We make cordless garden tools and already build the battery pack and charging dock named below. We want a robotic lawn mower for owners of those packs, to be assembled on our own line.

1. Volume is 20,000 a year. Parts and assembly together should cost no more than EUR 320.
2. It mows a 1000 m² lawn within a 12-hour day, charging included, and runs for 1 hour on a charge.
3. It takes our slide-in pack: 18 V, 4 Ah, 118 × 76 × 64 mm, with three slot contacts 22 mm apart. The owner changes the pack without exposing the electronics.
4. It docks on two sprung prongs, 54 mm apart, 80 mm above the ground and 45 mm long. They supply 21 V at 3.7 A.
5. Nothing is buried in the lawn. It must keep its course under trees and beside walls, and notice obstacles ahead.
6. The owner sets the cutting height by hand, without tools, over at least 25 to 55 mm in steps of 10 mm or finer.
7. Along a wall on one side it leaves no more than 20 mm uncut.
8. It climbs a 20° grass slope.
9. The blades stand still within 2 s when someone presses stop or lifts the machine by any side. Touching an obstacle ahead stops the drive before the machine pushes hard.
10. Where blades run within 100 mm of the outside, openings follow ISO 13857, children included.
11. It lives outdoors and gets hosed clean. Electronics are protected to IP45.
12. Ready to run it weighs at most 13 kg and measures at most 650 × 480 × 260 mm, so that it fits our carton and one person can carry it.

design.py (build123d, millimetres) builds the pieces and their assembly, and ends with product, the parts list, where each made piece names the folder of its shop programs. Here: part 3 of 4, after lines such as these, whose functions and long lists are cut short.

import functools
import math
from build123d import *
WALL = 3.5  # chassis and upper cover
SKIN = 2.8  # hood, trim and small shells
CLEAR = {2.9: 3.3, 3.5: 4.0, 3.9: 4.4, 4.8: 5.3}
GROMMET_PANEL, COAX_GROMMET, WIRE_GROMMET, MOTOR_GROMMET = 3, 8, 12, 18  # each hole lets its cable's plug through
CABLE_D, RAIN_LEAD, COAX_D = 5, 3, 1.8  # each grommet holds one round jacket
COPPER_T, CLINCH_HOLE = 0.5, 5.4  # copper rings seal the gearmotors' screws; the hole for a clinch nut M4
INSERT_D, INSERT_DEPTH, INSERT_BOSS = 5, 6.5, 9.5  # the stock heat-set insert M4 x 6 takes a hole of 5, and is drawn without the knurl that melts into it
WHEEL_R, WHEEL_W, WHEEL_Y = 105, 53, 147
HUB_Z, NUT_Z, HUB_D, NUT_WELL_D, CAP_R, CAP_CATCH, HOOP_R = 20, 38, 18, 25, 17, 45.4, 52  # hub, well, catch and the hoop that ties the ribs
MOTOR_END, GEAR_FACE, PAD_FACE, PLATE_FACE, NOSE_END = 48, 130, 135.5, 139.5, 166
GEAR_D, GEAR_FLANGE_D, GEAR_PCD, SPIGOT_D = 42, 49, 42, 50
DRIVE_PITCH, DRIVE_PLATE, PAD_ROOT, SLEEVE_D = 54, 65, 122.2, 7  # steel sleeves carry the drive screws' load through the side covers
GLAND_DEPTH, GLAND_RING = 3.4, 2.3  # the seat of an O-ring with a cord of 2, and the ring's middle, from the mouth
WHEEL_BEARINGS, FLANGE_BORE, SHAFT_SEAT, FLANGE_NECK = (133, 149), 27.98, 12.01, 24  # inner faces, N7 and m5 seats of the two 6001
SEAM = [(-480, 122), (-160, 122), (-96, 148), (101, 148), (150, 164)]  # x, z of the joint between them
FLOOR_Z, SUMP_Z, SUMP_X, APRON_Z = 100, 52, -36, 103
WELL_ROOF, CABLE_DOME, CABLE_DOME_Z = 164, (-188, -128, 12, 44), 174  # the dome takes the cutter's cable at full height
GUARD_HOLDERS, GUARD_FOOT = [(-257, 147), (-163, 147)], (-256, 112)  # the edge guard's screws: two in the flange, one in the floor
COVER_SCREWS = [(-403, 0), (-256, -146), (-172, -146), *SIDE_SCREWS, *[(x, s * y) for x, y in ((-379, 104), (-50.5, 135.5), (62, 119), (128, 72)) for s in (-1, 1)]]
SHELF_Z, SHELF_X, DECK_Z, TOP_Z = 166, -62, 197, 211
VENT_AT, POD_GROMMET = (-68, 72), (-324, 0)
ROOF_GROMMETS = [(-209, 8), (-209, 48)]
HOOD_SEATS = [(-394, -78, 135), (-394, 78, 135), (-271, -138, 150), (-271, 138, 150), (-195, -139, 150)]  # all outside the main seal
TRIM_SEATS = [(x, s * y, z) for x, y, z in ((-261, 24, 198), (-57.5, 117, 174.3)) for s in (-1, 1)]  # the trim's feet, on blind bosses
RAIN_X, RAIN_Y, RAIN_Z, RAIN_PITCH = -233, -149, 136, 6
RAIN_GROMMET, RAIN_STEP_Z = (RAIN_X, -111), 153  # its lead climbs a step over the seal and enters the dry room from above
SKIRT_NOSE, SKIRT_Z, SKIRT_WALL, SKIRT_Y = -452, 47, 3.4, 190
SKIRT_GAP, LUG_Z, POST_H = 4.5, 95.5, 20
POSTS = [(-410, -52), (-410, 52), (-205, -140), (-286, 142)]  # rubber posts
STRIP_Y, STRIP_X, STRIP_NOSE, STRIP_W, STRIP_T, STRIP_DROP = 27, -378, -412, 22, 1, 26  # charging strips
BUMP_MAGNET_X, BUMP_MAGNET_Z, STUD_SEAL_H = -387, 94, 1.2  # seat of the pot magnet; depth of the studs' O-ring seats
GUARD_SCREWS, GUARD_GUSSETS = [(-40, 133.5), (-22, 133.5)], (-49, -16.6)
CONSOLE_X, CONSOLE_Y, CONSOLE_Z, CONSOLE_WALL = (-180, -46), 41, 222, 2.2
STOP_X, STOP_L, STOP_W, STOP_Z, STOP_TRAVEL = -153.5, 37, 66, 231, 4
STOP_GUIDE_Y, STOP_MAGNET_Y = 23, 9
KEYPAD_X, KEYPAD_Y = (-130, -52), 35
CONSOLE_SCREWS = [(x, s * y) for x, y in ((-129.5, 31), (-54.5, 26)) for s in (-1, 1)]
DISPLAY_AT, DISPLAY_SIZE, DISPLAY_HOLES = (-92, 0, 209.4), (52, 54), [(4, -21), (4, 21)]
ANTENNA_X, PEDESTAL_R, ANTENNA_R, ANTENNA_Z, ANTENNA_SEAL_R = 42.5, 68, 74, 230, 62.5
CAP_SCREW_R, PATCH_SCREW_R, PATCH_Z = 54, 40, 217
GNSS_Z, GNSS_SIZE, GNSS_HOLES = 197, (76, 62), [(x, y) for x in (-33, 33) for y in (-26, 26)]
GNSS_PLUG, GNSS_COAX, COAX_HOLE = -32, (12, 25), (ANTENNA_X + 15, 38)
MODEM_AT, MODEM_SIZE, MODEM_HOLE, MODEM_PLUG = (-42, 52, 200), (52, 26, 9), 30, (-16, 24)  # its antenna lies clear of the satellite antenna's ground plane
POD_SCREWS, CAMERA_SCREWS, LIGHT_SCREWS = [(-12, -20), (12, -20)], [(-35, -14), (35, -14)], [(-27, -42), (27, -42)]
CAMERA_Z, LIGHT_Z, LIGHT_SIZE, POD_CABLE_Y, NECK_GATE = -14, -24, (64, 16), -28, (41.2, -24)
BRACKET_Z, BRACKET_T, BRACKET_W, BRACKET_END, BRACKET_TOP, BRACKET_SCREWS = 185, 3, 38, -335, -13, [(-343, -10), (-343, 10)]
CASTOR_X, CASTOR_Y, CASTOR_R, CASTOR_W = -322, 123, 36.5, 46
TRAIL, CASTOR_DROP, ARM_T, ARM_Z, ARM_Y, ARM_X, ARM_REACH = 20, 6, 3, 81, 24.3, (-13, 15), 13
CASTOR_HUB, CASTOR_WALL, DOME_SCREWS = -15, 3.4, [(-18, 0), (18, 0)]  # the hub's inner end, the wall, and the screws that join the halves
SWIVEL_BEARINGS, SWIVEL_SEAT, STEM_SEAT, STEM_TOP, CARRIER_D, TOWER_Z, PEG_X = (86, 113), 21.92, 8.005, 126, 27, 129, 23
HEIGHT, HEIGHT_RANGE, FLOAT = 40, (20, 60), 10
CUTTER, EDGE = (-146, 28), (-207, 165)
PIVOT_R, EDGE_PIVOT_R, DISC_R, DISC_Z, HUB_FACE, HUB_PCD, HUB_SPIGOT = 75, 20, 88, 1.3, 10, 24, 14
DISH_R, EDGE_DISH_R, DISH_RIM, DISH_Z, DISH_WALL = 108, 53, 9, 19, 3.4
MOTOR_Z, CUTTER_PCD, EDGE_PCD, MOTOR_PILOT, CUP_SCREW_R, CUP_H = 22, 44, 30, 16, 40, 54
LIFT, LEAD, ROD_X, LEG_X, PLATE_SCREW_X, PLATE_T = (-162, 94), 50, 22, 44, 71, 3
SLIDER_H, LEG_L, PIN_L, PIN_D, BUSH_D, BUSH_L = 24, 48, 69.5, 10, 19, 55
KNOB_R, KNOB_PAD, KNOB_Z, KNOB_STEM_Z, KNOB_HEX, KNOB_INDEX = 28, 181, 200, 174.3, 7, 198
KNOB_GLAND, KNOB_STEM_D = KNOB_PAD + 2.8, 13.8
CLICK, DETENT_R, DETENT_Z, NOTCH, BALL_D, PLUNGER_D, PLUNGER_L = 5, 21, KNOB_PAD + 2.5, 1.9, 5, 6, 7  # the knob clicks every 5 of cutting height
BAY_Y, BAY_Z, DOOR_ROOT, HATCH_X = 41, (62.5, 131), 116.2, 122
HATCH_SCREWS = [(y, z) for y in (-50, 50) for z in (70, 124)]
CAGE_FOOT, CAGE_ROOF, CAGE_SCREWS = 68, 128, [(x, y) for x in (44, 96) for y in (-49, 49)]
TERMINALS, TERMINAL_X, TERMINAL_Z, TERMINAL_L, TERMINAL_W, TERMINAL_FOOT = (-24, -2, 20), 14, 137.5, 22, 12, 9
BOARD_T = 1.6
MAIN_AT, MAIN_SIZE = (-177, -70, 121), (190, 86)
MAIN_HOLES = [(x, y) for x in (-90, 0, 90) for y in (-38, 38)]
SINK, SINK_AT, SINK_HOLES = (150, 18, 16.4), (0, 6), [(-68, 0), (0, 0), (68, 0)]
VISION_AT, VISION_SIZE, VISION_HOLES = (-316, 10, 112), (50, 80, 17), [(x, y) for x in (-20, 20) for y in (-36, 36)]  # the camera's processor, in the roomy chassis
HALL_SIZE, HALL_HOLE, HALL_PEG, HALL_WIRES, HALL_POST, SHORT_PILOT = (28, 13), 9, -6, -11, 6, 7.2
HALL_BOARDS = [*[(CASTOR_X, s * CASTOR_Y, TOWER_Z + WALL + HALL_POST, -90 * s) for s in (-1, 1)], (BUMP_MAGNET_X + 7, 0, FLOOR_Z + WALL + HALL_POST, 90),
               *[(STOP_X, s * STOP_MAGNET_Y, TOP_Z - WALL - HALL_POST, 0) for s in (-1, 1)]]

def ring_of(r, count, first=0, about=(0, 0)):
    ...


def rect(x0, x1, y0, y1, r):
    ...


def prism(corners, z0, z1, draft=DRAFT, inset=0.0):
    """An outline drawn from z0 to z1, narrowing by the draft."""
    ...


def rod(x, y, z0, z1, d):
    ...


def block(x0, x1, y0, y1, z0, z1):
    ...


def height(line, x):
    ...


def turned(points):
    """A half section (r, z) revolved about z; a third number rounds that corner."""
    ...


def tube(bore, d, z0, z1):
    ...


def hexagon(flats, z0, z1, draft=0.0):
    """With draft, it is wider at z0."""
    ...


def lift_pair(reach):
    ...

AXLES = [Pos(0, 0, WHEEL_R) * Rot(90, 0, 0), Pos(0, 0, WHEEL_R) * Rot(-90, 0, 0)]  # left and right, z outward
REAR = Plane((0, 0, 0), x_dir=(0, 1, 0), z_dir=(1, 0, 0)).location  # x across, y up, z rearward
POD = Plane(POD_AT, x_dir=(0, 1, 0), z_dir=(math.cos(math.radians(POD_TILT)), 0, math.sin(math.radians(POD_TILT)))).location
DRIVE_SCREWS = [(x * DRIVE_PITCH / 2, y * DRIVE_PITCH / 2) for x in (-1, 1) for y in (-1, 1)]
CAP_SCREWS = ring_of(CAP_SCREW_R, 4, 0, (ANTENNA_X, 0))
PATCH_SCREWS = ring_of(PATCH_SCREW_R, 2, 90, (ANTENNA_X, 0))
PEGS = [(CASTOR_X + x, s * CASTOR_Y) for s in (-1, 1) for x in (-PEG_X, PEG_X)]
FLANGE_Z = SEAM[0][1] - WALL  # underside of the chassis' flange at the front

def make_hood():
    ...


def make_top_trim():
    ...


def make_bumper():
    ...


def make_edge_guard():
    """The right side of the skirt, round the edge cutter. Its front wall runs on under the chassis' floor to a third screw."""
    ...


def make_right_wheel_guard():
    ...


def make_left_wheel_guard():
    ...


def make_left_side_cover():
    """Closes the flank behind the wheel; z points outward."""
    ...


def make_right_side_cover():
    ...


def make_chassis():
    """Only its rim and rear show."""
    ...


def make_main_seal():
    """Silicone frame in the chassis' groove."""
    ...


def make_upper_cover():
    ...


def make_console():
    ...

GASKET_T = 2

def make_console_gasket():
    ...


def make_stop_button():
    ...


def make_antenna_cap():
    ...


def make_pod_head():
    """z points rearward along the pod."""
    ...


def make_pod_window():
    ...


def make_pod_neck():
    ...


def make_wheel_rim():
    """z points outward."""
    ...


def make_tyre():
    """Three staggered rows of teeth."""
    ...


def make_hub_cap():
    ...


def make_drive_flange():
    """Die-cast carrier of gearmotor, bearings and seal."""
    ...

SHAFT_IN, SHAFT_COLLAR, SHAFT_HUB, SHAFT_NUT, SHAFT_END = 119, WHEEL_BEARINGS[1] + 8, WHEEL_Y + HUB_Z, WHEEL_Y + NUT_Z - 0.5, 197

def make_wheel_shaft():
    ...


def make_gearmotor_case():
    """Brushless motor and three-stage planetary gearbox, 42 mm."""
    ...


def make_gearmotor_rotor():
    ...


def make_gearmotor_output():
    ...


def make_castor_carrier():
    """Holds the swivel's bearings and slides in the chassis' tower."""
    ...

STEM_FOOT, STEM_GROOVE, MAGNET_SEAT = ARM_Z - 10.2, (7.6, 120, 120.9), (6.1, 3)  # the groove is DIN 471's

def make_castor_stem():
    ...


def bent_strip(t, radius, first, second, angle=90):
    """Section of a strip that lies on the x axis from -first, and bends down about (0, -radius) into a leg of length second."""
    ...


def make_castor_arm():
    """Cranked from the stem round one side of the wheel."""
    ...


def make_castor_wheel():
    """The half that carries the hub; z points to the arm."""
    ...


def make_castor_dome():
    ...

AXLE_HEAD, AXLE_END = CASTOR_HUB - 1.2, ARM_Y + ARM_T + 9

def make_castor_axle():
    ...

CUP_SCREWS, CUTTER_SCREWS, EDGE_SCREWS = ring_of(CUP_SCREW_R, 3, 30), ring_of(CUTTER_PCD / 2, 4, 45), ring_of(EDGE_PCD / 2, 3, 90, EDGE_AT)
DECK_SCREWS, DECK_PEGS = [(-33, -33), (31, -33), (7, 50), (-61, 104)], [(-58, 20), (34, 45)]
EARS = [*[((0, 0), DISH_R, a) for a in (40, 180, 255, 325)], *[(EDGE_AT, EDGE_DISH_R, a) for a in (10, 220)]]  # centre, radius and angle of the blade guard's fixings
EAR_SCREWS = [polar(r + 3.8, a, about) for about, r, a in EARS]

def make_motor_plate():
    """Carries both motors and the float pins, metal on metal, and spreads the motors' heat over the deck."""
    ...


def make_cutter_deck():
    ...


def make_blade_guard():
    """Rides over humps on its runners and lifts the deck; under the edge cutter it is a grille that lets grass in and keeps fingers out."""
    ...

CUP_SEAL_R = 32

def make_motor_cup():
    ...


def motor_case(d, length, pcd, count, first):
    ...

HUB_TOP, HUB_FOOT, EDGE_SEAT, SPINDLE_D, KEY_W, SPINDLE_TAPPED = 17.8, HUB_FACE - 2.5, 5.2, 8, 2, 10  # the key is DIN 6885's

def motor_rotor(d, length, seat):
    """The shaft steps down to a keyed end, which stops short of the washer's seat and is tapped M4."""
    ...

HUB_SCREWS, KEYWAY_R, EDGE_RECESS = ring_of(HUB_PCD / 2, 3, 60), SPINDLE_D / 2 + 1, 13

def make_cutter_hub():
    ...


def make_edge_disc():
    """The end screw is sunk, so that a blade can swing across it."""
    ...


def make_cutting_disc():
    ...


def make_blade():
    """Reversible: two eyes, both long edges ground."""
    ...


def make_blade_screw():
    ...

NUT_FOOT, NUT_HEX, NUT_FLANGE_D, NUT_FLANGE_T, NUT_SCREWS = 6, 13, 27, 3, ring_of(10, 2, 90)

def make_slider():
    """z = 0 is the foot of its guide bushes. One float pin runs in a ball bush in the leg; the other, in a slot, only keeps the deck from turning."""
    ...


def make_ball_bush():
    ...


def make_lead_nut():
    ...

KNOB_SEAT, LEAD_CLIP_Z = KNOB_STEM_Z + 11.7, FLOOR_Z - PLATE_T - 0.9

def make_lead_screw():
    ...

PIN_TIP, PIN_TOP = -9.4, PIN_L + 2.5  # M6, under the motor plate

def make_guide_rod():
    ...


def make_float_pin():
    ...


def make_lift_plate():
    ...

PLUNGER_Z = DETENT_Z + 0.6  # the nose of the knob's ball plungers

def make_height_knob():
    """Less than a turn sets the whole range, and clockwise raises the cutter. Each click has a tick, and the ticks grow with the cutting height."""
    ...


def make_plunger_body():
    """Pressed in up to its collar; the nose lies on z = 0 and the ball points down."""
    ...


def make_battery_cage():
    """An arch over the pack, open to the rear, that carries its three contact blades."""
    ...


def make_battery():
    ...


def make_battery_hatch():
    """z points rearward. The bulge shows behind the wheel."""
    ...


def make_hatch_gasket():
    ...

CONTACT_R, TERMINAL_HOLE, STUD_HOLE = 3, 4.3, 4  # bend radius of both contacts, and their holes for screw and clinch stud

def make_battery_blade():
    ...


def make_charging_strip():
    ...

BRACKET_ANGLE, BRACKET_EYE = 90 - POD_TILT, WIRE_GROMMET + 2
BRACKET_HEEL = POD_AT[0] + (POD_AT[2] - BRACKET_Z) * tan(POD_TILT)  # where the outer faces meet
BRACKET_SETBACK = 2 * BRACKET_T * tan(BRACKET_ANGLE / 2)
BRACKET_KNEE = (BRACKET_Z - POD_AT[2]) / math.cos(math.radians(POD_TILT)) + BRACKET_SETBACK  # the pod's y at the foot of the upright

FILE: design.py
BRACKET_LEGS = (BRACKET_END - BRACKET_HEEL - BRACKET_SETBACK, BRACKET_TOP - BRACKET_KNEE)


def make_camera_bracket():
    with BuildPart() as bracket:
        side = Plane((BRACKET_HEEL + BRACKET_SETBACK, 0, BRACKET_Z + BRACKET_T), x_dir=(-1, 0, 0), z_dir=(0, -1, 0))
        extrude(side * bent_strip(BRACKET_T, BRACKET_T, *BRACKET_LEGS, BRACKET_ANGLE), amount=BRACKET_W / 2, both=True)
        short = bracket.edges().filter_by(lambda e: abs(e.length - BRACKET_T) < 0.01 and (e.center().X > BRACKET_END - 1 or e.center().Z > BRACKET_Z + 20))
        fillet(short, 3)
        add([*[rod(x, y, BRACKET_Z, BRACKET_Z + BRACKET_T, CLINCH_HOLE) for x, y in BRACKET_SCREWS], POD * rod(0, POD_CABLE_Y, -1, BRACKET_T + 1, BRACKET_EYE),
             *[POD * rod(x, y, -1, BRACKET_T + 1, CLEAR[3.5]) for x, y in POD_SCREWS]], mode=Mode.SUBTRACT)
    return bracket.part


# A pad under the bridges, a web, and a finned foot that gives their heat to the air and to the floor just under it
SINK_FOOT, SINK_FINS, FIN_T, FIN_TOP, SINK_TAPPED = 4 - SINK[2], (15, 23.5), 3.5, -3, 8
SINK_HALF = [(SINK[1] / 2, 0), (SINK[1] / 2, -4.5), (3.5, -4.5), (3.5, SINK_FOOT),
             *[p for y in SINK_FINS for p in ((y, SINK_FOOT), (y, FIN_TOP), (y + FIN_T, FIN_TOP), (y + FIN_T, SINK_FOOT))][:-1], (SINK_FINS[-1] + FIN_T, -SINK[2])]
SINK_SECTION = [*[(-y, z) for y, z in SINK_HALF], *SINK_HALF[::-1]]


def make_heat_sink():
    with BuildPart() as sink:
        with BuildSketch(Plane.YZ):
            Polygon(*SINK_SECTION, align=None)
        extrude(amount=SINK[0] / 2, both=True)
        add([rod(x, y, -depth, 0, d) for x, y in SINK_HOLES for d, depth in ((3, SINK_TAPPED), (2.5, SINK[2]))], mode=Mode.SUBTRACT)  # M3
    return sink.part


# ======== Circuit boards ========

def board(size, holes, t=BOARD_T):
    with BuildPart() as plate:
        with BuildSketch():
            RectangleRounded(*size, 2)
            for x, y, d in holes:
                with Locations((x, y)):
                    Circle(d / 2, mode=Mode.SUBTRACT)
        extrude(amount=t)
    return plate.part


BOARD_HOLES = {"main": [*[(x, y, 4) for x, y in MAIN_HOLES], *[(SINK_AT[0] + x, SINK_AT[1] + y, 3.2) for x, y in SINK_HOLES]],
               "display": [(x, y, 3.2) for x, y in DISPLAY_HOLES], "position": [(x, y, 3.2) for x, y in GNSS_HOLES],
               "light": [(x, 0, 3.2) for x, _ in LIGHT_SCREWS], "hall": [(HALL_HOLE, 0, 3.2), (HALL_PEG, 0, 2.2)]}


def make_main_board():
    return board(MAIN_SIZE, BOARD_HOLES["main"])


def make_display_board():
    return board(DISPLAY_SIZE, BOARD_HOLES["display"])


def make_positioning_board():
    return board(GNSS_SIZE, BOARD_HOLES["position"])


def make_light_board():
    return board(LIGHT_SIZE, BOARD_HOLES["light"])


def make_hall_board():
    return board(HALL_SIZE, BOARD_HOLES["hall"])


# ======== Bought units and standard parts ========

def make_camera():
    """Two imagers and their line driver; it looks along -z from its mounting face."""
    with BuildPart() as camera:
        add([prism(rect(-30, 30, -11, 11, 3), -17, 0, 0), prism(rect(-38.5, 38.5, -4, 4, 3), -2, 0, 0), *[rod(x, 0, -24, -17, 15) for x in (-20, 20)]])
        add([*[rod(x, 0, -2, 0, 3.3) for x, _ in CAMERA_SCREWS], *[rod(x, 0, -24, -23, 11) for x in (-20, 20)]], mode=Mode.SUBTRACT)
    return camera.part


def make_vision_computer():
    """A processor board under its finned heat sink."""
    w, length, high = VISION_SIZE
    with BuildPart() as computer:
        add([prism(rect(-w / 2, w / 2, -length / 2, length / 2, 3), 0, BOARD_T, 0), block(-w / 2 + 1, w / 2 - 1, -30, 30, BOARD_T, 6),
             *[block(-w / 2 + 1, w / 2 - 1, y - 0.6, y + 0.6, 6, high) for y in range(-28, 29, 7)], *[block(x - 5, x + 5, -38, -33, BOARD_T, 7) for x in (-7, 7)]])
        add([rod(x, y, 0, BOARD_T, CLEAR[2.9]) for x, y in VISION_HOLES], mode=Mode.SUBTRACT)
    return computer.part


def make_modem():
    """It hangs from z = 0 by two ears."""
    length, w, high = MODEM_SIZE
    with BuildPart() as modem:
        add([prism(rect(-length / 2, length / 2, -w / 2, w / 2, 3), -high, 0, 0), prism(rect(-MODEM_HOLE - 4, MODEM_HOLE + 4, -4.5, 4.5, 3), -2.4, 0, 0)])
        add([rod(s * MODEM_HOLE, 0, -high, 0, CLEAR[2.9]) for s in (-1, 1)], mode=Mode.SUBTRACT)
    return modem.part


def make_rain_sensor():
    with BuildPart() as sensor:
        add([prism(rect(-8, 8, -3, 6, 2), 0, 4, 0), *[rod(s * RAIN_PITCH / 2, 0, 4, 8, 2) for s in (-1, 1)]])
    return sensor.part


def make_antenna():
    with BuildPart() as antenna:
        add([rod(0, 0, 0, 1.6, 96), prism(rect(-25, 25, -25, 25, 4), 1.6, 7.6, 0), prism(rect(-19, 19, -19, 19, 3), 7.6, 11.6, 0)])
        add([rod(x, y, 0, 1.6, 3.3) for x, y in ring_of(PATCH_SCREW_R, 2, 90)], mode=Mode.SUBTRACT)
    return antenna.part


def make_keypad():
    with BuildPart() as keypad:
        add(prism(rect(*KEYPAD_X, -KEYPAD_Y, KEYPAD_Y, 6), 0, 0.6, 0, 0.2))
        add([prism(rect(-88, -77, y - 5.5, y + 5.5, 2), 0.6, 1, 0) for y in (-21, -7, 7, 21)])
        add(prism(rect(-116, -98, -25, 25, 2), 0.4, 0.6, 0), mode=Mode.SUBTRACT)  # the display's clear field
    return keypad.part


def standard(solid, *holes):
    with BuildPart() as part:
        add(solid)
        if holes:
            add(list(holes), mode=Mode.SUBTRACT)
    return part.part


def tapping_screw(d, length):
    r, k = 0.945 * d, 0.83 * d
    return standard(turned([(0, -length), (0.1 * d, -length), (d / 2, 0.8 * d - length), (d / 2, 0), (r, 0), (r, 0.55 * k), (0.66 * r, k), (0, k)]), hexagon(0.75 * d, 0.45 * k, k))


def machine_screw(d, length, head, high):
    return standard(turned([(0, -length), (0.39 * d, -length), (d / 2, 0.12 * d - length), (d / 2, 0), (head / 2, 0), (head / 2, 0.3 * high), (0.28 * head, high), (0, high)]), hexagon(0.62 * d, 0.35 * high, high))


def nut(d, flats, high, collar=0):
    body = hexagon(flats, 0, high)
    return standard(body.fuse(rod(0, 0, high, high + collar, 0.92 * flats)) if collar else body, rod(0, 0, 0, high + collar, d))


def ring(bore, d, high):
    return standard(tube(bore, d, 0, high))


def circlip(bore, d, t):
    return standard(tube(bore, d, 0, t), block(0, d, -0.12 * d, 0.12 * d, 0, t))


def o_ring(bore, cord):
    return standard(Solid.make_torus((bore + cord) / 2, cord / 2))


def flanged_bush(bore, d, length, flange):
    return standard(turned([(bore / 2, 1), (flange / 2, 1), (flange / 2, 0), (d / 2, 0), (d / 2, 1 - length), (bore / 2, 1 - length)]))


def make_shaft_seal():
    return standard(turned([(9, 7), (13.6, 7), (14, 6.3), (14, 0.7), (13.6, 0), (12.4, 0), (12.2, 5), (9.6, 5), (10, 1), (9, 0.4), (7.5, 2), (8.9, 5), (7.5, 6.3)]))


def split_grommet(hole, bore):
    """Laid round its cable, and pushed in until its barb is through the panel. Its bore closes on one round jacket and is drawn as fitted; the slit is left out"""
    r, foot = hole / 2, -GROMMET_PANEL
    return standard(turned([(bore / 2, 2), (r + 2, 2), (r + 2.5, 1.5), (r + 2.5, 0), (r, 0), (r, foot), (r + 0.7, foot), (r + 0.7, foot - 0.4), (r - 1.5, foot - 2.8), (bore / 2, foot - 2.8)]))


def make_vent():
    return standard(turned([(0, -4), (7, -4), (8, -3), (8, 0), (6, 0), (6, 9.3), (5.3, 10), (3.5, 10), (3.5, -2), (0, -2)]))


RING_TERMINAL_BARE_HOLE = 4.3  # hole in the palm
RING_TERMINAL_BARE_B = 8  # palm width
RING_TERMINAL_BARE_T = 1.6  # palm thickness
RING_TERMINAL_BARE_L = 18  # length overall
RING_TERMINAL_BARE_TUBE = 4.2  # tube diameter
RING_TERMINAL_BARE_INNER = 2.6  # tube bore
RING_TERMINAL_BARE_BARREL = 7  # tube length for the crimp


def make_ring_terminal_bare_lug():
    end = RING_TERMINAL_BARE_L - RING_TERMINAL_BARE_B / 2
    with BuildPart() as lug:
        with BuildSketch():
            Circle(RING_TERMINAL_BARE_B / 2)
            with Locations((RING_TERMINAL_BARE_B / 4, 0)):
                Rectangle(RING_TERMINAL_BARE_B / 2 + 0.2, RING_TERMINAL_BARE_B)
            Circle(RING_TERMINAL_BARE_HOLE / 2, mode=Mode.SUBTRACT)
        extrude(amount=RING_TERMINAL_BARE_T)
        with BuildSketch(Plane.YZ.offset(RING_TERMINAL_BARE_B / 2)):  # the flat palm opens into the tube
            with Locations((0, RING_TERMINAL_BARE_T / 2)):
                RectangleRounded(RING_TERMINAL_BARE_B, RING_TERMINAL_BARE_T, 0.2 * RING_TERMINAL_BARE_T)
        with BuildSketch(Plane.YZ.offset(end - RING_TERMINAL_BARE_BARREL)):
            with Locations((0, RING_TERMINAL_BARE_TUBE / 2)):
                RectangleRounded(RING_TERMINAL_BARE_TUBE, RING_TERMINAL_BARE_TUBE, RING_TERMINAL_BARE_TUBE / 2 - 0.02)  # as good as round
        loft()
        with BuildSketch(Plane.YZ.offset(end - RING_TERMINAL_BARE_BARREL)):
            with Locations((0, RING_TERMINAL_BARE_TUBE / 2)):
                Circle(RING_TERMINAL_BARE_TUBE / 2)
        extrude(amount=RING_TERMINAL_BARE_BARREL)
        with BuildSketch(Plane.YZ.offset(end)):
            with Locations((0, RING_TERMINAL_BARE_TUBE / 2)):
                Circle(RING_TERMINAL_BARE_INNER / 2)
        extrude(amount=-RING_TERMINAL_BARE_BARREL, mode=Mode.SUBTRACT)
        with Locations((end - RING_TERMINAL_BARE_BARREL + 1.3, 0, RING_TERMINAL_BARE_TUBE)):
            Cylinder(0.8, RING_TERMINAL_BARE_TUBE, mode=Mode.SUBTRACT)  # to see that the wire is home
    return lug.part


def make_clinch_nut():
    return standard(turned([(2, -0.9), (2.7, -0.9), (2.7, 0), (3.95, 0), (3.95, 2), (2, 2)]))


def make_clinch_stud():
    return standard(turned([(0, 0), (2, 0), (2, 15.5), (1.55, 16), (0, 16)]))


def make_pot_magnet():
    return standard(turned([(0, -7), (1.2, -7), (1.5, -6.7), (1.5, 0), (5, 0), (5, 4.5), (0, 4.5)]))


def make_e_clip():
    return standard(tube(5, 11, 0, 0.7), block(0, 6, -2.05, 2.05, 0, 0.7))


def make_post_plate():
    return standard(turned([(0, -10), (1.6, -10), (2, -9.5), (2, 0), (7.5, 0), (7.5, 1.5), (0, 1.5)]))


def make_thermal_pad():
    return standard(prism(rect(-SINK[0] / 2, SINK[0] / 2, -SINK[1] / 2, SINK[1] / 2, 1), 0, 0.5, 0), *[rod(x, y, 0, 0.5, 4) for x, y in SINK_HOLES])


SPRING_D, SPRING_WIRE, SPRING_COILS, SPRING_L, SPRING_FREE = 10.4, 0.7, 5, STOP_Z - 2 - TOP_Z, 26  # under the stop button


def make_stop_spring():
    return ring(SPRING_D - 2 * SPRING_WIRE, SPRING_D, SPRING_L)


if __name__ == "__main__":
    FLIP = Rot(180, 0, 0)  # for what is put in from below
    WHEELS = [axle * Pos(0, 0, WHEEL_Y) for axle in AXLES]
    CASTORS = [Pos(CASTOR_X, s * CASTOR_Y) for s in (-1, 1)]
    ROLLERS = [castor * Pos(TRAIL, 0, CASTOR_R) * Rot(-90, 0, 0) for castor in CASTORS]
    DECK, EDGE_DECK, SLIDER = Pos(*CUTTER, HEIGHT), Pos(*EDGE, HEIGHT), Pos(*LIFT, FLOOR_Z + HEIGHT - HEIGHT_RANGE[0])
    PIVOTS = [*[DECK * Rot(0, 0, a) * Pos(PIVOT_R, 0) for a in (0, 120, 240)], *[EDGE_DECK * Rot(0, 0, a) * Pos(EDGE_PIVOT_R, 0) for a in (90, 270)]]
    HALLS = [Pos(x, y, z) * Rot(0, 0, turn) * (FLIP if k < 3 else Pos()) * Pos(0, 0, -BOARD_T) for k, (x, y, z, turn) in enumerate(HALL_BOARDS)]
    STUDS, POLES = [Pos(STRIP_X, s * STRIP_Y) for s in (-1, 1)], [Pos(TERMINAL_X, y + TERMINAL_FOOT, TERMINAL_Z) for y in TERMINALS]
    MAIN, SINK_TOP = Pos(*MAIN_AT), Pos(*MAIN_AT) * Pos(*SINK_AT, -0.5)
    UNDER_DECK, CEILING, FLOOR_TOP = DISH_Z - DISH_WALL, TOP_Z - WALL, FLOOR_Z + WALL
    SPINDLES, PLUNGERS = [DECK * Pos(0, 0, HUB_FOOT) * FLIP, EDGE_DECK * Pos(0, 0, EDGE_SEAT) * FLIP], [Pos(x, y) for x, y in lift_pair(DETENT_R)]
    BALL_Z = DETENT_Z - NOTCH + BALL_D / math.sqrt(2)  # in its notch
    STUD_EYE = FLOOR_TOP + 3.2  # on the first nut, so that no plastic lies in the electrical joint

    rim, tyre, hub_cap, flange, shaft = make_wheel_rim(), make_tyre(), make_hub_cap(), make_drive_flange(), make_wheel_shaft()
    gear_case, gear_rotor, gear_output, shaft_seal = make_gearmotor_case(), make_gearmotor_rotor(), make_gearmotor_output(), make_shaft_seal()
    carrier, stem, arm, roller, dome, axle_pin = make_castor_carrier(), make_castor_stem(), make_castor_arm(), make_castor_wheel(), make_castor_dome(), make_castor_axle()
    blade, blade_screw, guide_rod, float_pin, spring = make_blade(), make_blade_screw(), make_guide_rod(), make_float_pin(), make_stop_spring()
    battery_blade, strip, stud, terminal, hall, post_plate = make_battery_blade(), make_charging_strip(), make_clinch_stud(), make_ring_terminal_bare_lug(), make_hall_board(), make_post_plate()
    t29x8, t29x9, t29x12, t35x9, t35x13, t35x16 = (tapping_screw(*size) for size in ((2.9, 8), (2.9, 9.5), (2.9, 12), (3.5, 9.5), (3.5, 13), (3.5, 16)))
    t39x16, t48x19 = tapping_screw(3.9, 16), tapping_screw(4.8, 19)
    m3x8, m3x14, m4x8, m4x10 = (machine_screw(*size) for size in ((3, 8, 5.6, 2.4), (3, 14, 5.6, 2.4), (4, 8, 7.6, 2.2), (4, 10, 7.6, 2.2)))
    m4_plain, m4_nut, m6_plain, m6_nut, m8_nut, clinch_nut = nut(4, 7, 3.2), nut(4, 7, 3.2, 1.8), nut(6, 10, 5.2), nut(6, 10, 5.2, 1.8), nut(8, 13, 6.8, 2.4), make_clinch_nut()
    inner_6001, outer_6001, inner_608, outer_608 = ring(12, 17.1, 8), ring(17.2, 28, 8), ring(8, 12.5, 7), ring(12.6, 22, 7)
    spacer, m8_washer, peg_washer, insert, magnet, rubber = ring(12.1, 16, 8), ring(8.4, 24, 2), ring(3.7, 11, 0.8), standard(tube(4, INSERT_D, -6, 0)), standard(rod(0, 0, 0, 3, 6)), standard(rod(0, 0, 0, POST_H - 3, 15))
    clip_12, clip_28, clip_8, drive_ring, bush_8 = circlip(11.5, 15.6, 1), circlip(24, 29.4, 1.2), circlip(7.6, 11, 0.8), o_ring(50, 2), flanged_bush(8, 10, 10, 15)
    end_washer, drive_sleeve, plunger, detent_ball = ring(4.3, 12, 1), ring(CLEAR[4.8], SLEEVE_D, SKIN), make_plunger_body(), standard(Solid.make_sphere(BALL_D / 2))
    copper_ring, stud_ring, long_magnet, wire_grommet, motor_grommet = ring(3.2, 6, COPPER_T), o_ring(5, 1.5), standard(rod(0, 0, 0, 6, 6)), split_grommet(WIRE_GROMMET, CABLE_D), split_grommet(MOTOR_GROMMET, CABLE_D)

    assembly = Compound(children=[
        make_chassis(),  # Chassis-1
        make_main_seal(),  # Main seal-1
        make_upper_cover(),  # Upper cover-1
        *[Pos(x, y, height(SEAM, x) - WALL - 1.4 * (x > 100)) * FLIP * t39x16 for x, y in COVER_SCREWS],  # Cover screw
        make_edge_guard(),  # Edge guard-1
        *[place * FLIP * t39x16 for place in [*[Pos(x, y, FLANGE_Z - SKIRT_WALL) for x, y in GUARD_HOLDERS], Pos(*GUARD_FOOT, FLOOR_Z - 3)]],  # Edge guard screw
        make_hood(),  # Hood-1
        make_top_trim(),  # Top trim-1
        *[Pos(x, y, z - WALL) * FLIP * t35x13 for x, y, z in HOOD_SEATS],  # Hood screw
        *[Pos(x, y, z + SKIN) * t35x13 for x, y, z in TRIM_SEATS],  # Trim screw
        make_left_wheel_guard(),  # Left wheel guard-1
        make_right_wheel_guard(),  # Right wheel guard-1
        *[Pos(x, s * y, SHELF_Z + 3) * t35x13 for s in (-1, 1) for x, y in GUARD_SCREWS],  # Wheel guard screw
        Pos(RAIN_X, RAIN_Y, RAIN_Z) * make_rain_sensor(),  # Rain sensor-1
        Pos(*RAIN_GROMMET, RAIN_STEP_Z - WALL + GROMMET_PANEL) * split_grommet(COAX_GROMMET, RAIN_LEAD),  # Rain grommet-1
        Pos(*VENT_AT, FLOOR_Z) * make_vent(),  # Vent-1
        Pos(*VENT_AT, FLOOR_TOP) * nut(12, 17, 5),  # Vent nut-1
        *[place * Pos(0, 0, GROMMET_PANEL) * wire_grommet for place in (Pos(*POD_GROMMET, BRACKET_Z - WALL), POD * Pos(0, POD_CABLE_Y) * FLIP)],  # Wire grommet
        *[place * motor_grommet for place in [*[Pos(x, y, WELL_ROOF + GROMMET_PANEL) for x, y in ROOF_GROMMETS], DECK * Pos(0, 0, MOTOR_Z + CUP_H)]],  # Motor grommet
        Pos(*COAX_HOLE, CEILING + GROMMET_PANEL) * split_grommet(COAX_GROMMET, COAX_D),  # Coax grommet-1

        make_bumper(),  # Bumper-1
        *[Pos(x, y, FLANGE_Z) * FLIP * post_plate for x, y in POSTS],  # Post head
        *[Pos(x, y, FLANGE_Z - POST_H + 1.5) * rubber for x, y in POSTS],  # Post rubber
        *[Pos(x, y, FLANGE_Z - POST_H) * post_plate for x, y in POSTS],  # Post foot
        *[place * m4_nut for place in [*[Pos(x, y, FLANGE_Z + WALL) for x, y in POSTS], *[Pos(x, y, LUG_Z) * FLIP for x, y in POSTS]]],  # Post nut
        *[Pos(STRIP_NOSE, s * STRIP_Y, FLOOR_Z - STRIP_T) * Rot(0, 0, 180) * strip for s in (-1, 1)],  # Charging strip
        *[place * Pos(0, 0, FLOOR_Z - STRIP_T) * stud for place in STUDS],  # Strip stud
        *[place * Pos(0, 0, FLOOR_Z + STUD_SEAL_H / 2) * stud_ring for place in STUDS],  # Stud O-ring
        *[place * Pos(0, 0, FLOOR_TOP) * m4_plain for place in STUDS],  # Stud nut
        *[place * terminal for place in [*[place * Pos(0, 0, STUD_EYE) for place in STUDS], *[pole * Pos(0, 0, STRIP_T) * Rot(0, 0, 180) for pole in POLES]]],  # Ring terminal
        *[place * Pos(0, 0, STUD_EYE + RING_TERMINAL_BARE_T) * m4_nut for place in STUDS],  # Terminal nut
        Pos(BUMP_MAGNET_X, 0, BUMP_MAGNET_Z) * make_pot_magnet(),  # Bump magnet-1
        Pos(BUMP_MAGNET_X, 0, BUMP_MAGNET_Z - 2.5) * FLIP * nut(3, 5.5, 2.4, 1.6),  # Magnet nut-1

        make_console(),  # Console-1
        Pos(0, 0, TOP_Z) * make_console_gasket(),  # Console gasket-1
        *[Pos(x, y, CEILING) * FLIP * t29x12 for x, y in CONSOLE_SCREWS],  # Console screw
        Pos(0, 0, CONSOLE_Z - 0.6) * make_keypad(),  # Keypad-1
        Pos(*DISPLAY_AT) * make_display_board(),  # Display board-1
        *[Pos(*DISPLAY_AT) * Pos(x, y) * FLIP * t29x9 for x, y in DISPLAY_HOLES],  # Display screw
        Pos(STOP_X, 0) * make_stop_button(),  # Stop button-1
        *[Pos(STOP_X, s * STOP_MAGNET_Y, TOP_Z + STOP_TRAVEL + 0.5) * long_magnet for s in (-1, 1)],  # Stop magnet
        *[Pos(STOP_X, s * STOP_GUIDE_Y, TOP_Z) * spring for s in (-1, 1)],  # Stop spring
        Pos(ANTENNA_X, 0) * make_antenna_cap(),  # Antenna cap-1
        Pos(ANTENNA_X, 0, TOP_Z + 1.5) * o_ring(2 * ANTENNA_SEAL_R - 3, 3),  # Antenna O-ring-1
        *[Pos(x, y, CEILING) * FLIP * t35x13 for x, y in CAP_SCREWS],  # Cap screw
        Pos(ANTENNA_X, 0, PATCH_Z) * make_antenna(),  # Antenna-1
        *[Pos(x, y, PATCH_Z + 1.6) * t29x8 for x, y in PATCH_SCREWS],  # Antenna screw
        Pos(ANTENNA_X, 0, GNSS_Z) * make_positioning_board(),  # Positioning board-1
        *[Pos(ANTENNA_X + x, y, GNSS_Z) * FLIP * t29x9 for x, y in GNSS_HOLES],  # Positioning screw
        Pos(*MODEM_AT) * make_modem(),  # Modem-1
        *[Pos(*MODEM_AT) * Pos(s * MODEM_HOLE, 0, -2.4) * FLIP * t29x9 for s in (-1, 1)],  # Modem screw
        make_camera_bracket(),  # Camera bracket-1
        *[Pos(x, y, BRACKET_Z + BRACKET_T) * clinch_nut for x, y in BRACKET_SCREWS],  # Bracket nut
        *[Pos(x, y, BRACKET_Z - WALL) * FLIP * m4x10 for x, y in BRACKET_SCREWS],  # Bracket screw
        POD * make_pod_neck(),  # Pod neck-1
        POD * make_pod_head(),  # Pod head-1
        *[POD * Pos(x, y, -SKIN) * FLIP * t35x16 for x, y in POD_SCREWS],  # Pod screw
        POD * Pos(0, CAMERA_SCREWS[0][1], CAMERA_Z) * make_camera(),  # Stereo camera-1
        POD * Pos(0, LIGHT_SCREWS[0][1], LIGHT_Z) * FLIP * make_light_board(),  # Light board-1
        *[POD * Pos(x, y, z) * FLIP * t29x9 for screws, z in ((CAMERA_SCREWS, CAMERA_Z - 2), (LIGHT_SCREWS, LIGHT_Z - BOARD_T)) for x, y in screws],  # Camera screw
        POD * make_pod_window(),  # Pod window-1

        MAIN * make_main_board(),  # Main board-1
        *[MAIN * Pos(x, y, BOARD_T) * t35x9 for x, y in MAIN_HOLES],  # Board screw
        SINK_TOP * make_heat_sink(),  # Heat sink-1
        SINK_TOP * make_thermal_pad(),  # Thermal pad-1
        *[SINK_TOP * Pos(x, y, 0.5 + BOARD_T) * m3x8 for x, y in SINK_HOLES],  # Sink screw
        Pos(*VISION_AT) * make_vision_computer(),  # Vision computer-1
        *[Pos(*VISION_AT) * Pos(x, y, BOARD_T) * t29x9 for x, y in VISION_HOLES],  # Vision screw
        *[place * hall for place in HALLS],  # Hall board
        *[place * Pos(HALL_HOLE, 0) * FLIP * t29x8 for place in HALLS],  # Hall screw
        make_battery_cage(),  # Battery cage-1
        *[Pos(x, y, CAGE_FOOT + SKIN) * t35x13 for x, y in CAGE_SCREWS],  # Cage screw
        *[Pos(TERMINAL_X, y + CONTACT_R + STRIP_T / 2, TERMINAL_Z) * Rot(0, 0, -90) * battery_blade for y in TERMINALS],  # Battery blade
        *[pole * Pos(0, 0, STRIP_T + RING_TERMINAL_BARE_T) * m4x8 for pole in POLES],  # Terminal screw
        make_battery(),  # Battery-1
        REAR * make_battery_hatch(),  # Battery hatch-1
        REAR * Pos(0, 0, HATCH_X - GASKET_T) * make_hatch_gasket(),  # Hatch gasket-1
        *[REAR * Pos(y, z, HATCH_X + SKIN) * m4x8 for y, z in HATCH_SCREWS],  # Hatch screw
        *[place * insert for place in [*[REAR * Pos(y, z, HATCH_X) for y, z in HATCH_SCREWS], *[pivot * Pos(0, 0, DISC_Z) * FLIP for pivot in PIVOTS[:3]], *POLES]],  # Insert

        *[axle * flange for axle in AXLES],  # Drive flange
        *[axle * gear_case for axle in AXLES],  # Gearmotor case
        *[axle * gear_rotor for axle in AXLES],  # Gearmotor rotor
        *[axle * gear_output for axle in AXLES],  # Gearmotor output
        *[axle * Pos(x, y, PLATE_FACE) * copper_ring for axle in AXLES for x, y in ring_of(GEAR_PCD / 2, 4)],  # Copper ring
        *[axle * Pos(x, y, PLATE_FACE + COPPER_T) * m3x14 for axle in AXLES for x, y in ring_of(GEAR_PCD / 2, 4)],  # Gearmotor screw
        *[axle * Pos(0, 0, PAD_FACE - GLAND_RING) * drive_ring for axle in AXLES],  # Drive O-ring
        *[axle * Pos(0, 0, z) * outer_6001 for axle in AXLES for z in WHEEL_BEARINGS],  # Wheel bearing outer ring
        *[axle * Pos(0, 0, z) * inner_6001 for axle in AXLES for z in WHEEL_BEARINGS],  # Wheel bearing inner ring
        *[axle * Pos(0, 0, WHEEL_BEARINGS[0] + 8) * spacer for axle in AXLES],  # Bearing spacer
        *[axle * Pos(0, 0, SHAFT_COLLAR + 0.05) * clip_28 for axle in AXLES],  # Bore circlip
        *[axle * Pos(0, 0, WHEEL_BEARINGS[0] - 1.05) * clip_12 for axle in AXLES],  # Shaft circlip
        *[axle * Pos(0, 0, NOSE_END - 7.5) * shaft_seal for axle in AXLES],  # Shaft seal
        *[axle * shaft for axle in AXLES],  # Wheel shaft
        AXLES[0] * make_left_side_cover(),  # Left side cover-1
        AXLES[1] * make_right_side_cover(),  # Right side cover-1

        *[axle * Pos(x, y, PLATE_FACE) * drive_sleeve for axle in AXLES for x, y in DRIVE_SCREWS],  # Drive sleeve
        *[axle * Pos(x, y, PLATE_FACE + SKIN) * t48x19 for axle in AXLES for x, y in DRIVE_SCREWS],  # Drive screw
        *[wheel * rim for wheel in WHEELS],  # Wheel rim
        *[wheel * tyre for wheel in WHEELS],  # Tyre
        *[wheel * Pos(0, 0, NUT_Z) * m8_washer for wheel in WHEELS],  # Wheel washer
        *[wheel * Pos(0, 0, NUT_Z + 2) * m8_nut for wheel in WHEELS],  # Wheel nut
        *[wheel * hub_cap for wheel in WHEELS],  # Hub cap

        *[castor * carrier for castor in CASTORS],  # Castor carrier
        *[Pos(x, y, FLOOR_Z - 3.8 - CASTOR_DROP) * peg_washer for x, y in PEGS],  # Peg washer
        *[Pos(x, y, FLOOR_Z - 3.8 - CASTOR_DROP) * FLIP * t35x9 for x, y in PEGS],  # Peg screw
        *[castor * Pos(0, 0, z) * outer_608 for castor in CASTORS for z in SWIVEL_BEARINGS],  # Swivel bearing outer ring
        *[castor * Pos(0, 0, z) * inner_608 for castor in CASTORS for z in SWIVEL_BEARINGS],  # Swivel bearing inner ring
        *[castor * stem for castor in CASTORS],  # Castor stem
        *[castor * Pos(0, 0, SWIVEL_BEARINGS[1] + 7.05) * clip_8 for castor in CASTORS],  # Stem circlip
        *[castor * Pos(0, 0, STEM_TOP - MAGNET_SEAT[1]) * magnet for castor in CASTORS],  # Castor magnet
        *[castor * arm for castor in CASTORS],  # Castor arm
        *[castor * Pos(0, 0, ARM_Z) * FLIP * m8_nut for castor in CASTORS],  # Stem nut
        *[place * axle_pin for place in ROLLERS],  # Castor axle
        *[place * Pos(0, 0, ARM_Y + ARM_T) * m6_nut for place in ROLLERS],  # Axle nut
        *[place * roller for place in ROLLERS],  # Castor wheel
        *[place * FLIP * dome for place in ROLLERS],  # Castor dome
        *[place * Pos(x, y, 3) * t29x9 for place in ROLLERS for x, y in DOME_SCREWS],  # Dome screw
        *[place * end * bush_8 for place in ROLLERS for end in (Pos(0, 0, CASTOR_W / 2), Pos(0, 0, CASTOR_HUB) * FLIP)],  # Castor bush

        Pos(*LIFT, FLOOR_Z - PLATE_T) * make_lift_plate(),  # Lift plate-1
        *[Pos(x, y, FLOOR_Z - PLATE_T) * FLIP * t39x16 for x, y in lift_pair(PLATE_SCREW_X)],  # Lift screw
        Pos(*LIFT, FLOOR_Z) * flanged_bush(6, 8, 4, 12),  # Lead screw bush-1
        *[Pos(x, y) * guide_rod for x, y in lift_pair(ROD_X)],  # Guide rod
        Pos(*LIFT) * make_lead_screw(),  # Lead screw-1
        Pos(*LIFT, LEAD_CLIP_Z) * make_e_clip(),  # Lead screw clip-1
        SLIDER * make_lead_nut(),  # Lead nut-1
        SLIDER * make_slider(),  # Slider-1
        *[SLIDER * Pos(x, y, NUT_FOOT - NUT_FLANGE_T) * FLIP * t29x9 for x, y in NUT_SCREWS],  # Lead nut screw
        SLIDER * Pos(-LEG_X, 0, -LEG_L) * make_ball_bush(),  # Ball bush-1
        *[Pos(x, y, HEIGHT + MOTOR_Z) * float_pin for x, y in lift_pair(LEG_X)],  # Float pin
        *[Pos(x, y, HEIGHT + DISH_Z) * FLIP * m6_plain for x, y in lift_pair(LEG_X)],  # Pin nut
        Pos(*LIFT, KNOB_STEM_Z - 0.3 - GLAND_RING) * o_ring(8, 2),  # Lead screw O-ring-1
        Pos(*LIFT, KNOB_GLAND - GLAND_RING) * o_ring(13.5, 2),  # Knob O-ring-1
        Pos(*LIFT) * make_height_knob(),  # Height knob-1
        *[place * Pos(0, 0, PLUNGER_Z) * plunger for place in PLUNGERS],  # Detent plunger
        *[place * Pos(0, 0, BALL_Z) * detent_ball for place in PLUNGERS],  # Detent ball
        Pos(*LIFT, KNOB_SEAT + 3) * m4x10,  # Knob screw-1

        DECK * make_motor_plate(),  # Motor plate-1
        *[DECK * Pos(x, y, MOTOR_Z) * clinch_nut for x, y in DECK_SCREWS],  # Deck nut
        DECK * make_cutter_deck(),  # Cutter deck-1
        *[DECK * Pos(x, y, UNDER_DECK) * FLIP * m4x10 for x, y in DECK_SCREWS],  # Deck screw
        DECK * make_blade_guard(),  # Blade guard-1
        *[DECK * Pos(x, y, DISH_RIM - 3) * FLIP * t35x13 for x, y in EAR_SCREWS],  # Blade guard screw
        DECK * motor_case(52, 48, CUTTER_PCD, 4, 45),  # Cutter motor-1
        DECK * motor_rotor(52, 48, HUB_FOOT),  # Cutter rotor-1
        EDGE_DECK * motor_case(38, 18, EDGE_PCD, 3, 90),  # Edge motor-1
        EDGE_DECK * motor_rotor(38, 18, EDGE_SEAT),  # Edge rotor-1
        *[DECK * Pos(x, y, DISH_Z) * FLIP * m3x8 for x, y in CUTTER_SCREWS + EDGE_SCREWS],  # Motor screw
        DECK * make_motor_cup(),  # Motor cup-1
        DECK * Pos(0, 0, MOTOR_Z + 0.75) * o_ring(2 * CUP_SEAL_R - 2, 2),  # Cup O-ring-1
        *[DECK * Pos(x, y, DISH_Z) * FLIP * t35x13 for x, y in CUP_SCREWS],  # Cup screw
        DECK * make_cutter_hub(),  # Cutter hub-1
        DECK * make_cutting_disc(),  # Cutting disc-1
        *[DECK * Pos(x, y, HUB_FACE - 3) * FLIP * m4x10 for x, y in HUB_SCREWS],  # Disc screw
        EDGE_DECK * make_edge_disc(),  # Edge disc-1
        *[place * end_washer for place in SPINDLES],  # Spindle washer
        *[place * Pos(0, 0, 1) * m4x10 for place in SPINDLES],  # Spindle screw
        *[pivot * blade for pivot in PIVOTS],  # Blade
        *[pivot * blade_screw for pivot in PIVOTS],  # Blade screw
    ])

    # ---- Pieces
    WHITE, RED, GREY, DARK, BLACK = "#f2f1ef plastic", "#c8202c plastic", "#5c5c5e plastic", "#333434 plastic", "#262727 plastic"

    def thread(male, d, pitch, start, end):
        return {"male": male, "d": d, "pitch": pitch, "from": list(start), "to": list(end)}

    def tapped(d, pitch, points, z0, z1):
        return [thread(False, d, pitch, (x, y, z0), (x, y, z1)) for x, y in points]

    def unit(name, material, finish, grams, **more):
        return {"bought": name, "material": material, "finish": finish, "grams": grams, **more}

    made = {
        ("PP-GF30", BLACK): ["Chassis", "Battery cage", "Cutter deck", "Blade guard", "Motor cup"], ("PC-ABS", BLACK): ["Battery hatch"], ("PP-GF30", DARK): ["Wheel rim"],
        ("PC-ABS", DARK): ["Upper cover", "Pod head", "Pod neck"], ("ASA", WHITE): ["Hood", "Antenna cap"], ("ASA", "#e8202c plastic"): ["Stop button"],
        ("ASA", GREY): ["Top trim", "Left wheel guard", "Right wheel guard"], ("ASA", DARK): ["Console", "Height knob"], ("PP", RED): ["Bumper", "Edge guard"],
        ("PP", DARK): ["Left side cover", "Right side cover", "Hub cap", "Castor wheel", "Castor dome"], ("TPE", "#c8202c rubber"): ["Tyre"], ("PC", "clear"): ["Pod window"],
        ("PA6-GF30", BLACK): ["Cutting disc"], ("acetal (POM)", BLACK): ["Castor carrier", "Slider"], ("silicone", "#e6e6e0 rubber"): ["Main seal"],
        ("foam", "black rubber"): ["Console gasket", "Hatch gasket"], ("aluminium A380", "aluminium"): ["Drive flange"], ("aluminium 6061-T6", "aluminium"): ["Cutter hub", "Edge disc"],
        ("aluminium 5052-H32", "aluminium"): ["Camera bracket", "Motor plate"], ("aluminium 6063-T6", "aluminium"): ["Heat sink"], ("stainless steel 420", "stainless steel"): ["Blade", "Float pin"],
        ("stainless steel 303", "stainless steel"): ["Wheel shaft", "Guide rod"], ("stainless steel 304", "stainless steel"): ["Castor stem", "Stop spring"],
        ("bolt steel 23MnB4", "zinc steel"): ["Castor axle", "Blade screw"], ("structural steel S355", "black paint"): ["Castor arm"],
        ("galvanised steel DX51D", "zinc steel"): ["Lift plate"], ("phosphor bronze", "nickel"): ["Charging strip", "Battery blade"],
        ("FR4", "green plastic"): ["Main board", "Display board", "Positioning board", "Light board", "Hall board"]}
    pieces = {name: {"folder": name.lower().replace(" ", "_"), "material": material, "finish": finish} for (material, finish), names in made.items() for name in names}
    for name, threads in {"Wheel shaft": [thread(True, 8, 1.25, (0, 0, SHAFT_END), (0, 0, SHAFT_NUT + 2))], "Castor stem": [thread(True, 8, 1.25, (0, 0, STEM_FOOT), (0, 0, ARM_Z + 0.5))],
                          "Castor axle": [thread(True, 6, 1, (0, 0, AXLE_END), (0, 0, ARM_Y + 1.5))], "Blade screw": [thread(True, 4, 0.7, (0, 0, DISC_Z + 6), (0, 0, DISC_Z + 1))],
                          "Float pin": [thread(True, 6, 1, (0, 0, PIN_TIP), (0, 0, -1.5))], "Edge disc": tapped(4, 0.7, ring_of(EDGE_PIVOT_R, 2, 90), DISC_Z, DISC_Z + 6)}.items():
        pieces[name]["threads"] = threads
    standards = {
        "TAPPING 2.9x8": ["Antenna screw", "Hall screw"], "TAPPING 2.9x9.5": ["Display screw", "Positioning screw", "Modem screw", "Vision screw", "Camera screw", "Dome screw", "Lead nut screw"],
        "TAPPING 3.5x9.5": ["Board screw", "Peg screw"], "TAPPING 3.9x16": ["Cover screw", "Lift screw", "Edge guard screw"], "TAPPING 4.8x19": ["Drive screw"],
        "TAPPING 3.5x13": ["Hood screw", "Trim screw", "Wheel guard screw", "Cap screw", "Cage screw", "Cup screw", "Blade guard screw"],
        "ISO7045 M3x8": ["Sink screw", "Motor screw"], "ISO7045 M3x14": ["Gearmotor screw"], "ISO7380 M4x8": ["Hatch screw", "Terminal screw"], "ISO7380 M4x10": ["Disc screw", "Deck screw", "Spindle screw"],
        "STUD M4x16": ["Strip stud"], "CLINCH M4": ["Bracket nut", "Deck nut"], "ISO4032 M4": ["Stud nut"], "ISO10511 M3": ["Magnet nut"], "DIN6799 5": ["Lead screw clip"], "MAGNET 6x6": ["Stop magnet"],
        "ISO4032 M6": ["Pin nut"], "ISO10511 M4": ["Post nut", "Terminal nut"], "ISO7040 M6": ["Axle nut"],
        "ISO7040 M8": ["Wheel nut", "Stem nut"], "INSERT M4x6": ["Insert"], "MAGNET 6x3": ["Castor magnet"], "ORING 5x1.5": ["Stud O-ring"],
        "ORING 50x2": ["Drive O-ring"], "ORING 122x3": ["Antenna O-ring"], "ORING 8x2": ["Lead screw O-ring"], "ORING 13.5x2": ["Knob O-ring"], "ORING 62x2": ["Cup O-ring"]}
    pieces |= {name: {"bought": size} for size, names in standards.items() for name in names}
    for name in ("Wheel guard screw", "Trim screw", "Hatch screw", "Drive screw"):
        pieces[name]["finish"] = "blackened steel"
    gearmotor, post = "brushless motor 18 V 25 W with Hall sensors and planetary gearbox 42 mm, 150:1, 4.5 N m", "rubber buffer mount 15 x 20 M4, two studs 10 mm"
    cutter_motor, edge_motor = "brushless motor 18 V 60 W 2700 rpm with Hall sensors and keyed shaft, 52 x 48", "potted flat brushless motor 18 V 20 W 4500 rpm with Hall sensors and keyed shaft, 38 x 18"
    lead_screw, post_thread = "high-helix lead screw 10 x 50, right-hand, stainless, ends machined, with plastic flange nut", [thread(True, 4, 0.7, (0, 0, 0), (0, 0, -10))]
    detent, spindle_thread = "press-in ball plunger 6 x 7 with collar, stainless, ball 5, stroke 1.8, 8 to 12 N", lambda seat: tapped(4, 0.7, [(0, 0)], seat + 0.5, seat + 0.5 + SPINDLE_TAPPED)
    wheel_bearing, swivel_bearing = "sealed deep-groove ball bearing 6001-2RS, 12 x 28 x 8", "sealed deep-groove ball bearing 608-2RS, 8 x 22 x 7"
    pieces |= {
        "Wheel bearing outer ring": unit(wheel_bearing, "bearing steel 100Cr6", "steel", 15), "Wheel bearing inner ring": unit(wheel_bearing, "bearing steel 100Cr6", "steel", 7),
        "Swivel bearing outer ring": unit(swivel_bearing, "bearing steel 100Cr6", "steel", 8.5), "Swivel bearing inner ring": unit(swivel_bearing, "bearing steel 100Cr6", "steel", 3.5),
        "Gearmotor case": unit(gearmotor, "steel", "steel", 520, threads=tapped(3, 0.5, ring_of(GEAR_PCD / 2, 4), GEAR_FACE, GEAR_FACE - 6.5)),
        "Gearmotor rotor": unit(gearmotor, "steel", "steel", 80), "Gearmotor output": unit(gearmotor, "steel", "steel", 170),
        "Cutter motor": unit(cutter_motor, "steel", "steel", 400, threads=tapped(3, 0.5, ring_of(CUTTER_PCD / 2, 4, 45), MOTOR_Z, MOTOR_Z + 6)),
        "Cutter rotor": unit(cutter_motor, "steel", "steel", 160, threads=spindle_thread(HUB_FOOT)),
        "Edge motor": unit(edge_motor, "steel", "blackened steel", 85, threads=tapped(3, 0.5, ring_of(EDGE_PCD / 2, 3, 90), MOTOR_Z, MOTOR_Z + 6)),
        "Edge rotor": unit(edge_motor, "steel", "steel", 25, threads=spindle_thread(EDGE_SEAT)),
        "Detent plunger": unit(detent, "stainless steel 304", "stainless steel", 0.5), "Detent ball": unit(detent, "stainless steel 420", "stainless steel", 0.5),
        "Ball bush": unit("linear ball bush 10 x 19 x 55, long, 588 N, stainless, sealed", "stainless steel 420", "ground steel", 62),
        "Lead screw": unit(lead_screw, "stainless steel 304", "stainless steel", 42, threads=tapped(4, 0.7, [(0, 0)], KNOB_SEAT, KNOB_SEAT - 9)), "Lead nut": unit(lead_screw, "acetal (POM)", "white plastic", 4),
        "Post head": unit(post, "zinc steel", "zinc steel", 2.9, threads=post_thread), "Post foot": unit(post, "zinc steel", "zinc steel", 2.9, threads=post_thread),
        "Post rubber": unit(post, "rubber, 55 shore a", "black rubber", 3.4, flexible=True),
        "Battery": unit("slide-in lithium-ion battery pack 20 V max (18 V) 4.0 Ah with protection circuit and thermistor", "PC-ABS", "#8e1b22 plastic", 680),
        "Stereo camera": unit("stereo camera module, 5 V 0.7 W, with a socket for the lamps", "aluminium", "blackened steel", 45),
        "Vision computer": unit("vision processor module with finned heat sink, 5 V 3.3 W", "aluminium", "blackened steel", 75),
        "Modem": unit("LTE Cat 1 modem module with SIM and built-in antenna, 5 V 2 W", "PC-ABS", BLACK, 18),
        "Antenna": unit("dual-band GNSS patch antenna on a 96 mm ground plane, with coaxial lead", "ceramic", "#d8c9a3 plastic", 130),
        "Keypad": unit("self-adhesive membrane keypad, four keys, with display window and tail", "PET", "#3d4042 plastic", 5),
        "Thermal pad": unit("thermal pad 150 x 18 x 0.5, 3 W/mK", "silicone", "#7fa3c4 rubber", 4),
        "Vent": unit("membrane vent M12 x 1.5 with sealing ring, IP67", "PA6", BLACK, 2, threads=[thread(True, 12, 1.5, (0, 0, 10), (0, 0, 0))]),
        "Vent nut": unit("lock nut M12 x 1.5, nylon", "PA6", BLACK, 1, threads=tapped(12, 1.5, [(0, 0)], 0, 5)),
        **{f"{name} grommet": unit(f"split push-in sealing grommet for a cable of {jacket} mm, a hole of {d} mm and a {GROMMET_PANEL} mm panel, EPDM, IP66", "rubber EPDM", "black rubber", grams)
           for name, jacket, d, grams in (("Coax", COAX_D, COAX_GROMMET, 0.6), ("Rain", RAIN_LEAD, COAX_GROMMET, 0.6), ("Wire", CABLE_D, WIRE_GROMMET, 1.1), ("Motor", CABLE_D, MOTOR_GROMMET, 2.4))},
        "Ring terminal": unit("bare ring terminal 2.5 mm2, M4", "copper, tinned", "tin", 1.2), "Copper ring": unit("copper sealing ring 3.2 x 6 x 0.5", "copper", "copper", 0.09),
        "Bump magnet": unit("neodymium pot magnet 10 x 4.5 with stud M3 x 7", "steel", "nickel", 3, threads=[thread(True, 3, 0.5, (0, 0, 0), (0, 0, -7))]),
        "Rain sensor": unit("rain sensor, two stainless pins in a potted body 16 x 9 x 4, with a 3 mm lead and plug", "PC-ABS", "#9a9c9e plastic", 1.5),
        "Shaft seal": unit("rotary shaft seal 15 x 28 x 7, type AS, nbr", "rubber", "black rubber", 7), "Bearing spacer": unit("spacer sleeve 12 x 16 x 8", "steel", "steel", 5.4),
        "Drive sleeve": unit("spacer sleeve 5.3 x 7 x 2.8", "zinc steel", "zinc steel", 0.36),
        "Shaft circlip": unit("shaft circlip DIN 471 12 x 1, groove 11.5 x 1.1", "spring steel", "blackened steel", 0.5, flexible=True),
        "Stem circlip": unit("shaft circlip DIN 471 8 x 0.8, groove 7.6 x 0.9", "spring steel", "blackened steel", 0.2, flexible=True),
        "Bore circlip": unit("bore circlip DIN 472 28 x 1.2, groove 29.4 x 1.3", "spring steel", "blackened steel", 1.8, flexible=True),
        "Wheel washer": unit("large washer ISO7093 M8, 24 x 2", "zinc steel", "zinc steel", 6), "Peg washer": unit("large washer ISO7093 M3.5, 11 x 0.8", "zinc steel", "zinc steel", 0.5),
        "Spindle washer": unit("large washer ISO7093 M4, 12 x 1", "zinc steel", "zinc steel", 0.8),
        # screws that pass into a dry room seat on their heads' rims; the O-ring in a groove under each head is not drawn
        **{f"{name} screw": unit(f"self-sealing screw {size} x {length} with a captive O-ring under its head", "zinc steel", finish, grams, threads=[thread(True, d, pitch, (0, 0, 0), (0, 0, -length))])
           for name, size, d, pitch, length, finish, grams in (("Console", "for plastics 2.9", 2.9, -1.1, 12, "zinc steel", 0.8), ("Pod", "for plastics 3.5", 3.5, -1.3, 16, "zinc steel", 1.5),
                                                               ("Bracket", "M4", 4, 0.7, 10, "zinc steel", 1.4), ("Knob", "M4", 4, 0.7, 10, "blackened steel", 1.4))},
        "Castor bush": unit("flanged plain bush 8 x 10 x 10, flange 15, plastic", "filled pa6 with solid lubricant", "dark grey plastic", 0.55),
        "Lead screw bush": unit("flanged plain bush 6 x 8 x 4, flange 12, plastic", "filled pa6 with solid lubricant", "dark grey plastic", 0.25)}

    # ---- Bodies, joints and joins
    def n(name, count=1, first=1):
        return [f"{name}-{k}" for k in range(first, first + count)]

    def each(k, *names):
        return [f"{name}-{k}" for name in names]

    def joint(name, kind, on, at, axis, **more):
        return {"name": name, "type": kind, "on": on, "moves": name, "at": list(at), "axis": list(axis), **more}

    def stop(name, at, *between):
        return {"joint": name, "at": at, "between": list(between)}

    UP, DOWN, SIDES = (0, 0, 1), (0, 0, -1), [(1, "left", -1), (2, "right", 1)]
    LOW, HIGH = (h - HEIGHT for h in HEIGHT_RANGE)
    bodies = {"frame": ["Chassis-1"], "knob": [*each(1, "Height knob", "Knob screw", "Lead screw", "Lead screw clip"), *n("Detent plunger", 2)], "height": [*each(1, "Slider", "Lead nut", "Ball bush"), *n("Lead nut screw", 2)],
              "float": [*each(1, "Motor plate", "Cutter deck", "Blade guard", "Cutter motor", "Edge motor", "Motor cup", "Cup O-ring"), "Motor grommet-3", *n("Float pin", 2), *n("Pin nut", 2),
                        *n("Deck nut", 4), *n("Deck screw", 4), *n("Blade guard screw", len(EARS)), *n("Motor screw", 7), *n("Cup screw", 3)],
              "cutter": [*each(1, "Cutting disc", "Cutter rotor", "Cutter hub", "Spindle washer", "Spindle screw"), *n("Disc screw", 3), *n("Insert", 3, 5), *n("Blade screw", 3)],
              "edge cutter": [*each(1, "Edge disc", "Edge rotor"), *each(2, "Spindle washer", "Spindle screw"), *n("Blade screw", 2, 4)], "stop button": ["Stop button-1", *n("Stop magnet", 2)],
              **{f"detent {k}": [f"Detent ball-{k}"] for k in (1, 2)},
              **{f"blade {k}": [f"Blade-{k}"] for k in range(1, 6)}}
    joints = [joint("knob", "hinge", "frame", (*LIFT, KNOB_PAD), UP, range=[-360 * HIGH / LEAD, -360 * LOW / LEAD], holds_by=["Detent ball-1", "Upper cover-1"]),
              *[joint(f"detent {k + 1}", "slide", "knob", (x, y, BALL_Z), UP, range=[0, 1.4]) for k, (x, y) in enumerate(lift_pair(DETENT_R))],
              joint("height", "slide", "frame", SLIDER.position, UP, range=[LOW, HIGH]), joint("float", "slide", "height", SLIDER.position, UP, range=[0, FLOAT], holds_by="load"),
              joint("cutter", "hinge", "float", (*CUTTER, HEIGHT + MOTOR_Z), UP), joint("edge cutter", "hinge", "float", (*EDGE, HEIGHT + MOTOR_Z), UP),
              *[joint(f"blade {k + 1}", "hinge", "cutter" if k < 3 else "edge cutter", pivot.position, UP) for k, pivot in enumerate(PIVOTS)],
              joint("stop button", "slide", "frame", (STOP_X, 0, CONSOLE_Z), UP, range=[-STOP_TRAVEL, 0])]
    stops = [stop("height", LOW, "Slider-1", "Lift plate-1"), stop("height", HIGH, "Slider-1", "Chassis-1"), stop("float", 0, "Float pin-1", "Slider-1"), stop("float", FLOAT, "Motor plate-1", "Slider-1"),
             stop("stop button", 0, "Stop button-1", "Console-1"), stop("stop button", -STOP_TRAVEL, "Stop button-1", "Upper cover-1")]
    couples = [{"follows": "height", "drive": "knob", "ratio": -LEAD / 360, "between": ["Lead nut-1", "Lead screw-1"], "unit": True}]
    drives = [{"joint": "cutter", "by": ["Cutter motor-1", "Cutter rotor-1"], "rated": 0.21, "peak": 0.42, "speed": 2700 * 6},
              {"joint": "edge cutter", "by": ["Edge motor-1", "Edge rotor-1"], "rated": 0.04, "peak": 0.08, "speed": 4500 * 6}]
    # Of the press joins, the inserts are melted in and hold by their knurls, and nuts and studs are clinched; bushes and lip seals are sold oversize and drawn as fitted
    # The float pins and the screws of motors, spindles, deck, disc, blades and knob carry a patch of thread locker, which is not listed as a join
    grommets = {"Wire": ["Upper cover", "Pod head"], "Motor": ["Chassis", "Chassis", "Motor cup"], "Coax": ["Upper cover"], "Rain": ["Upper cover"]}
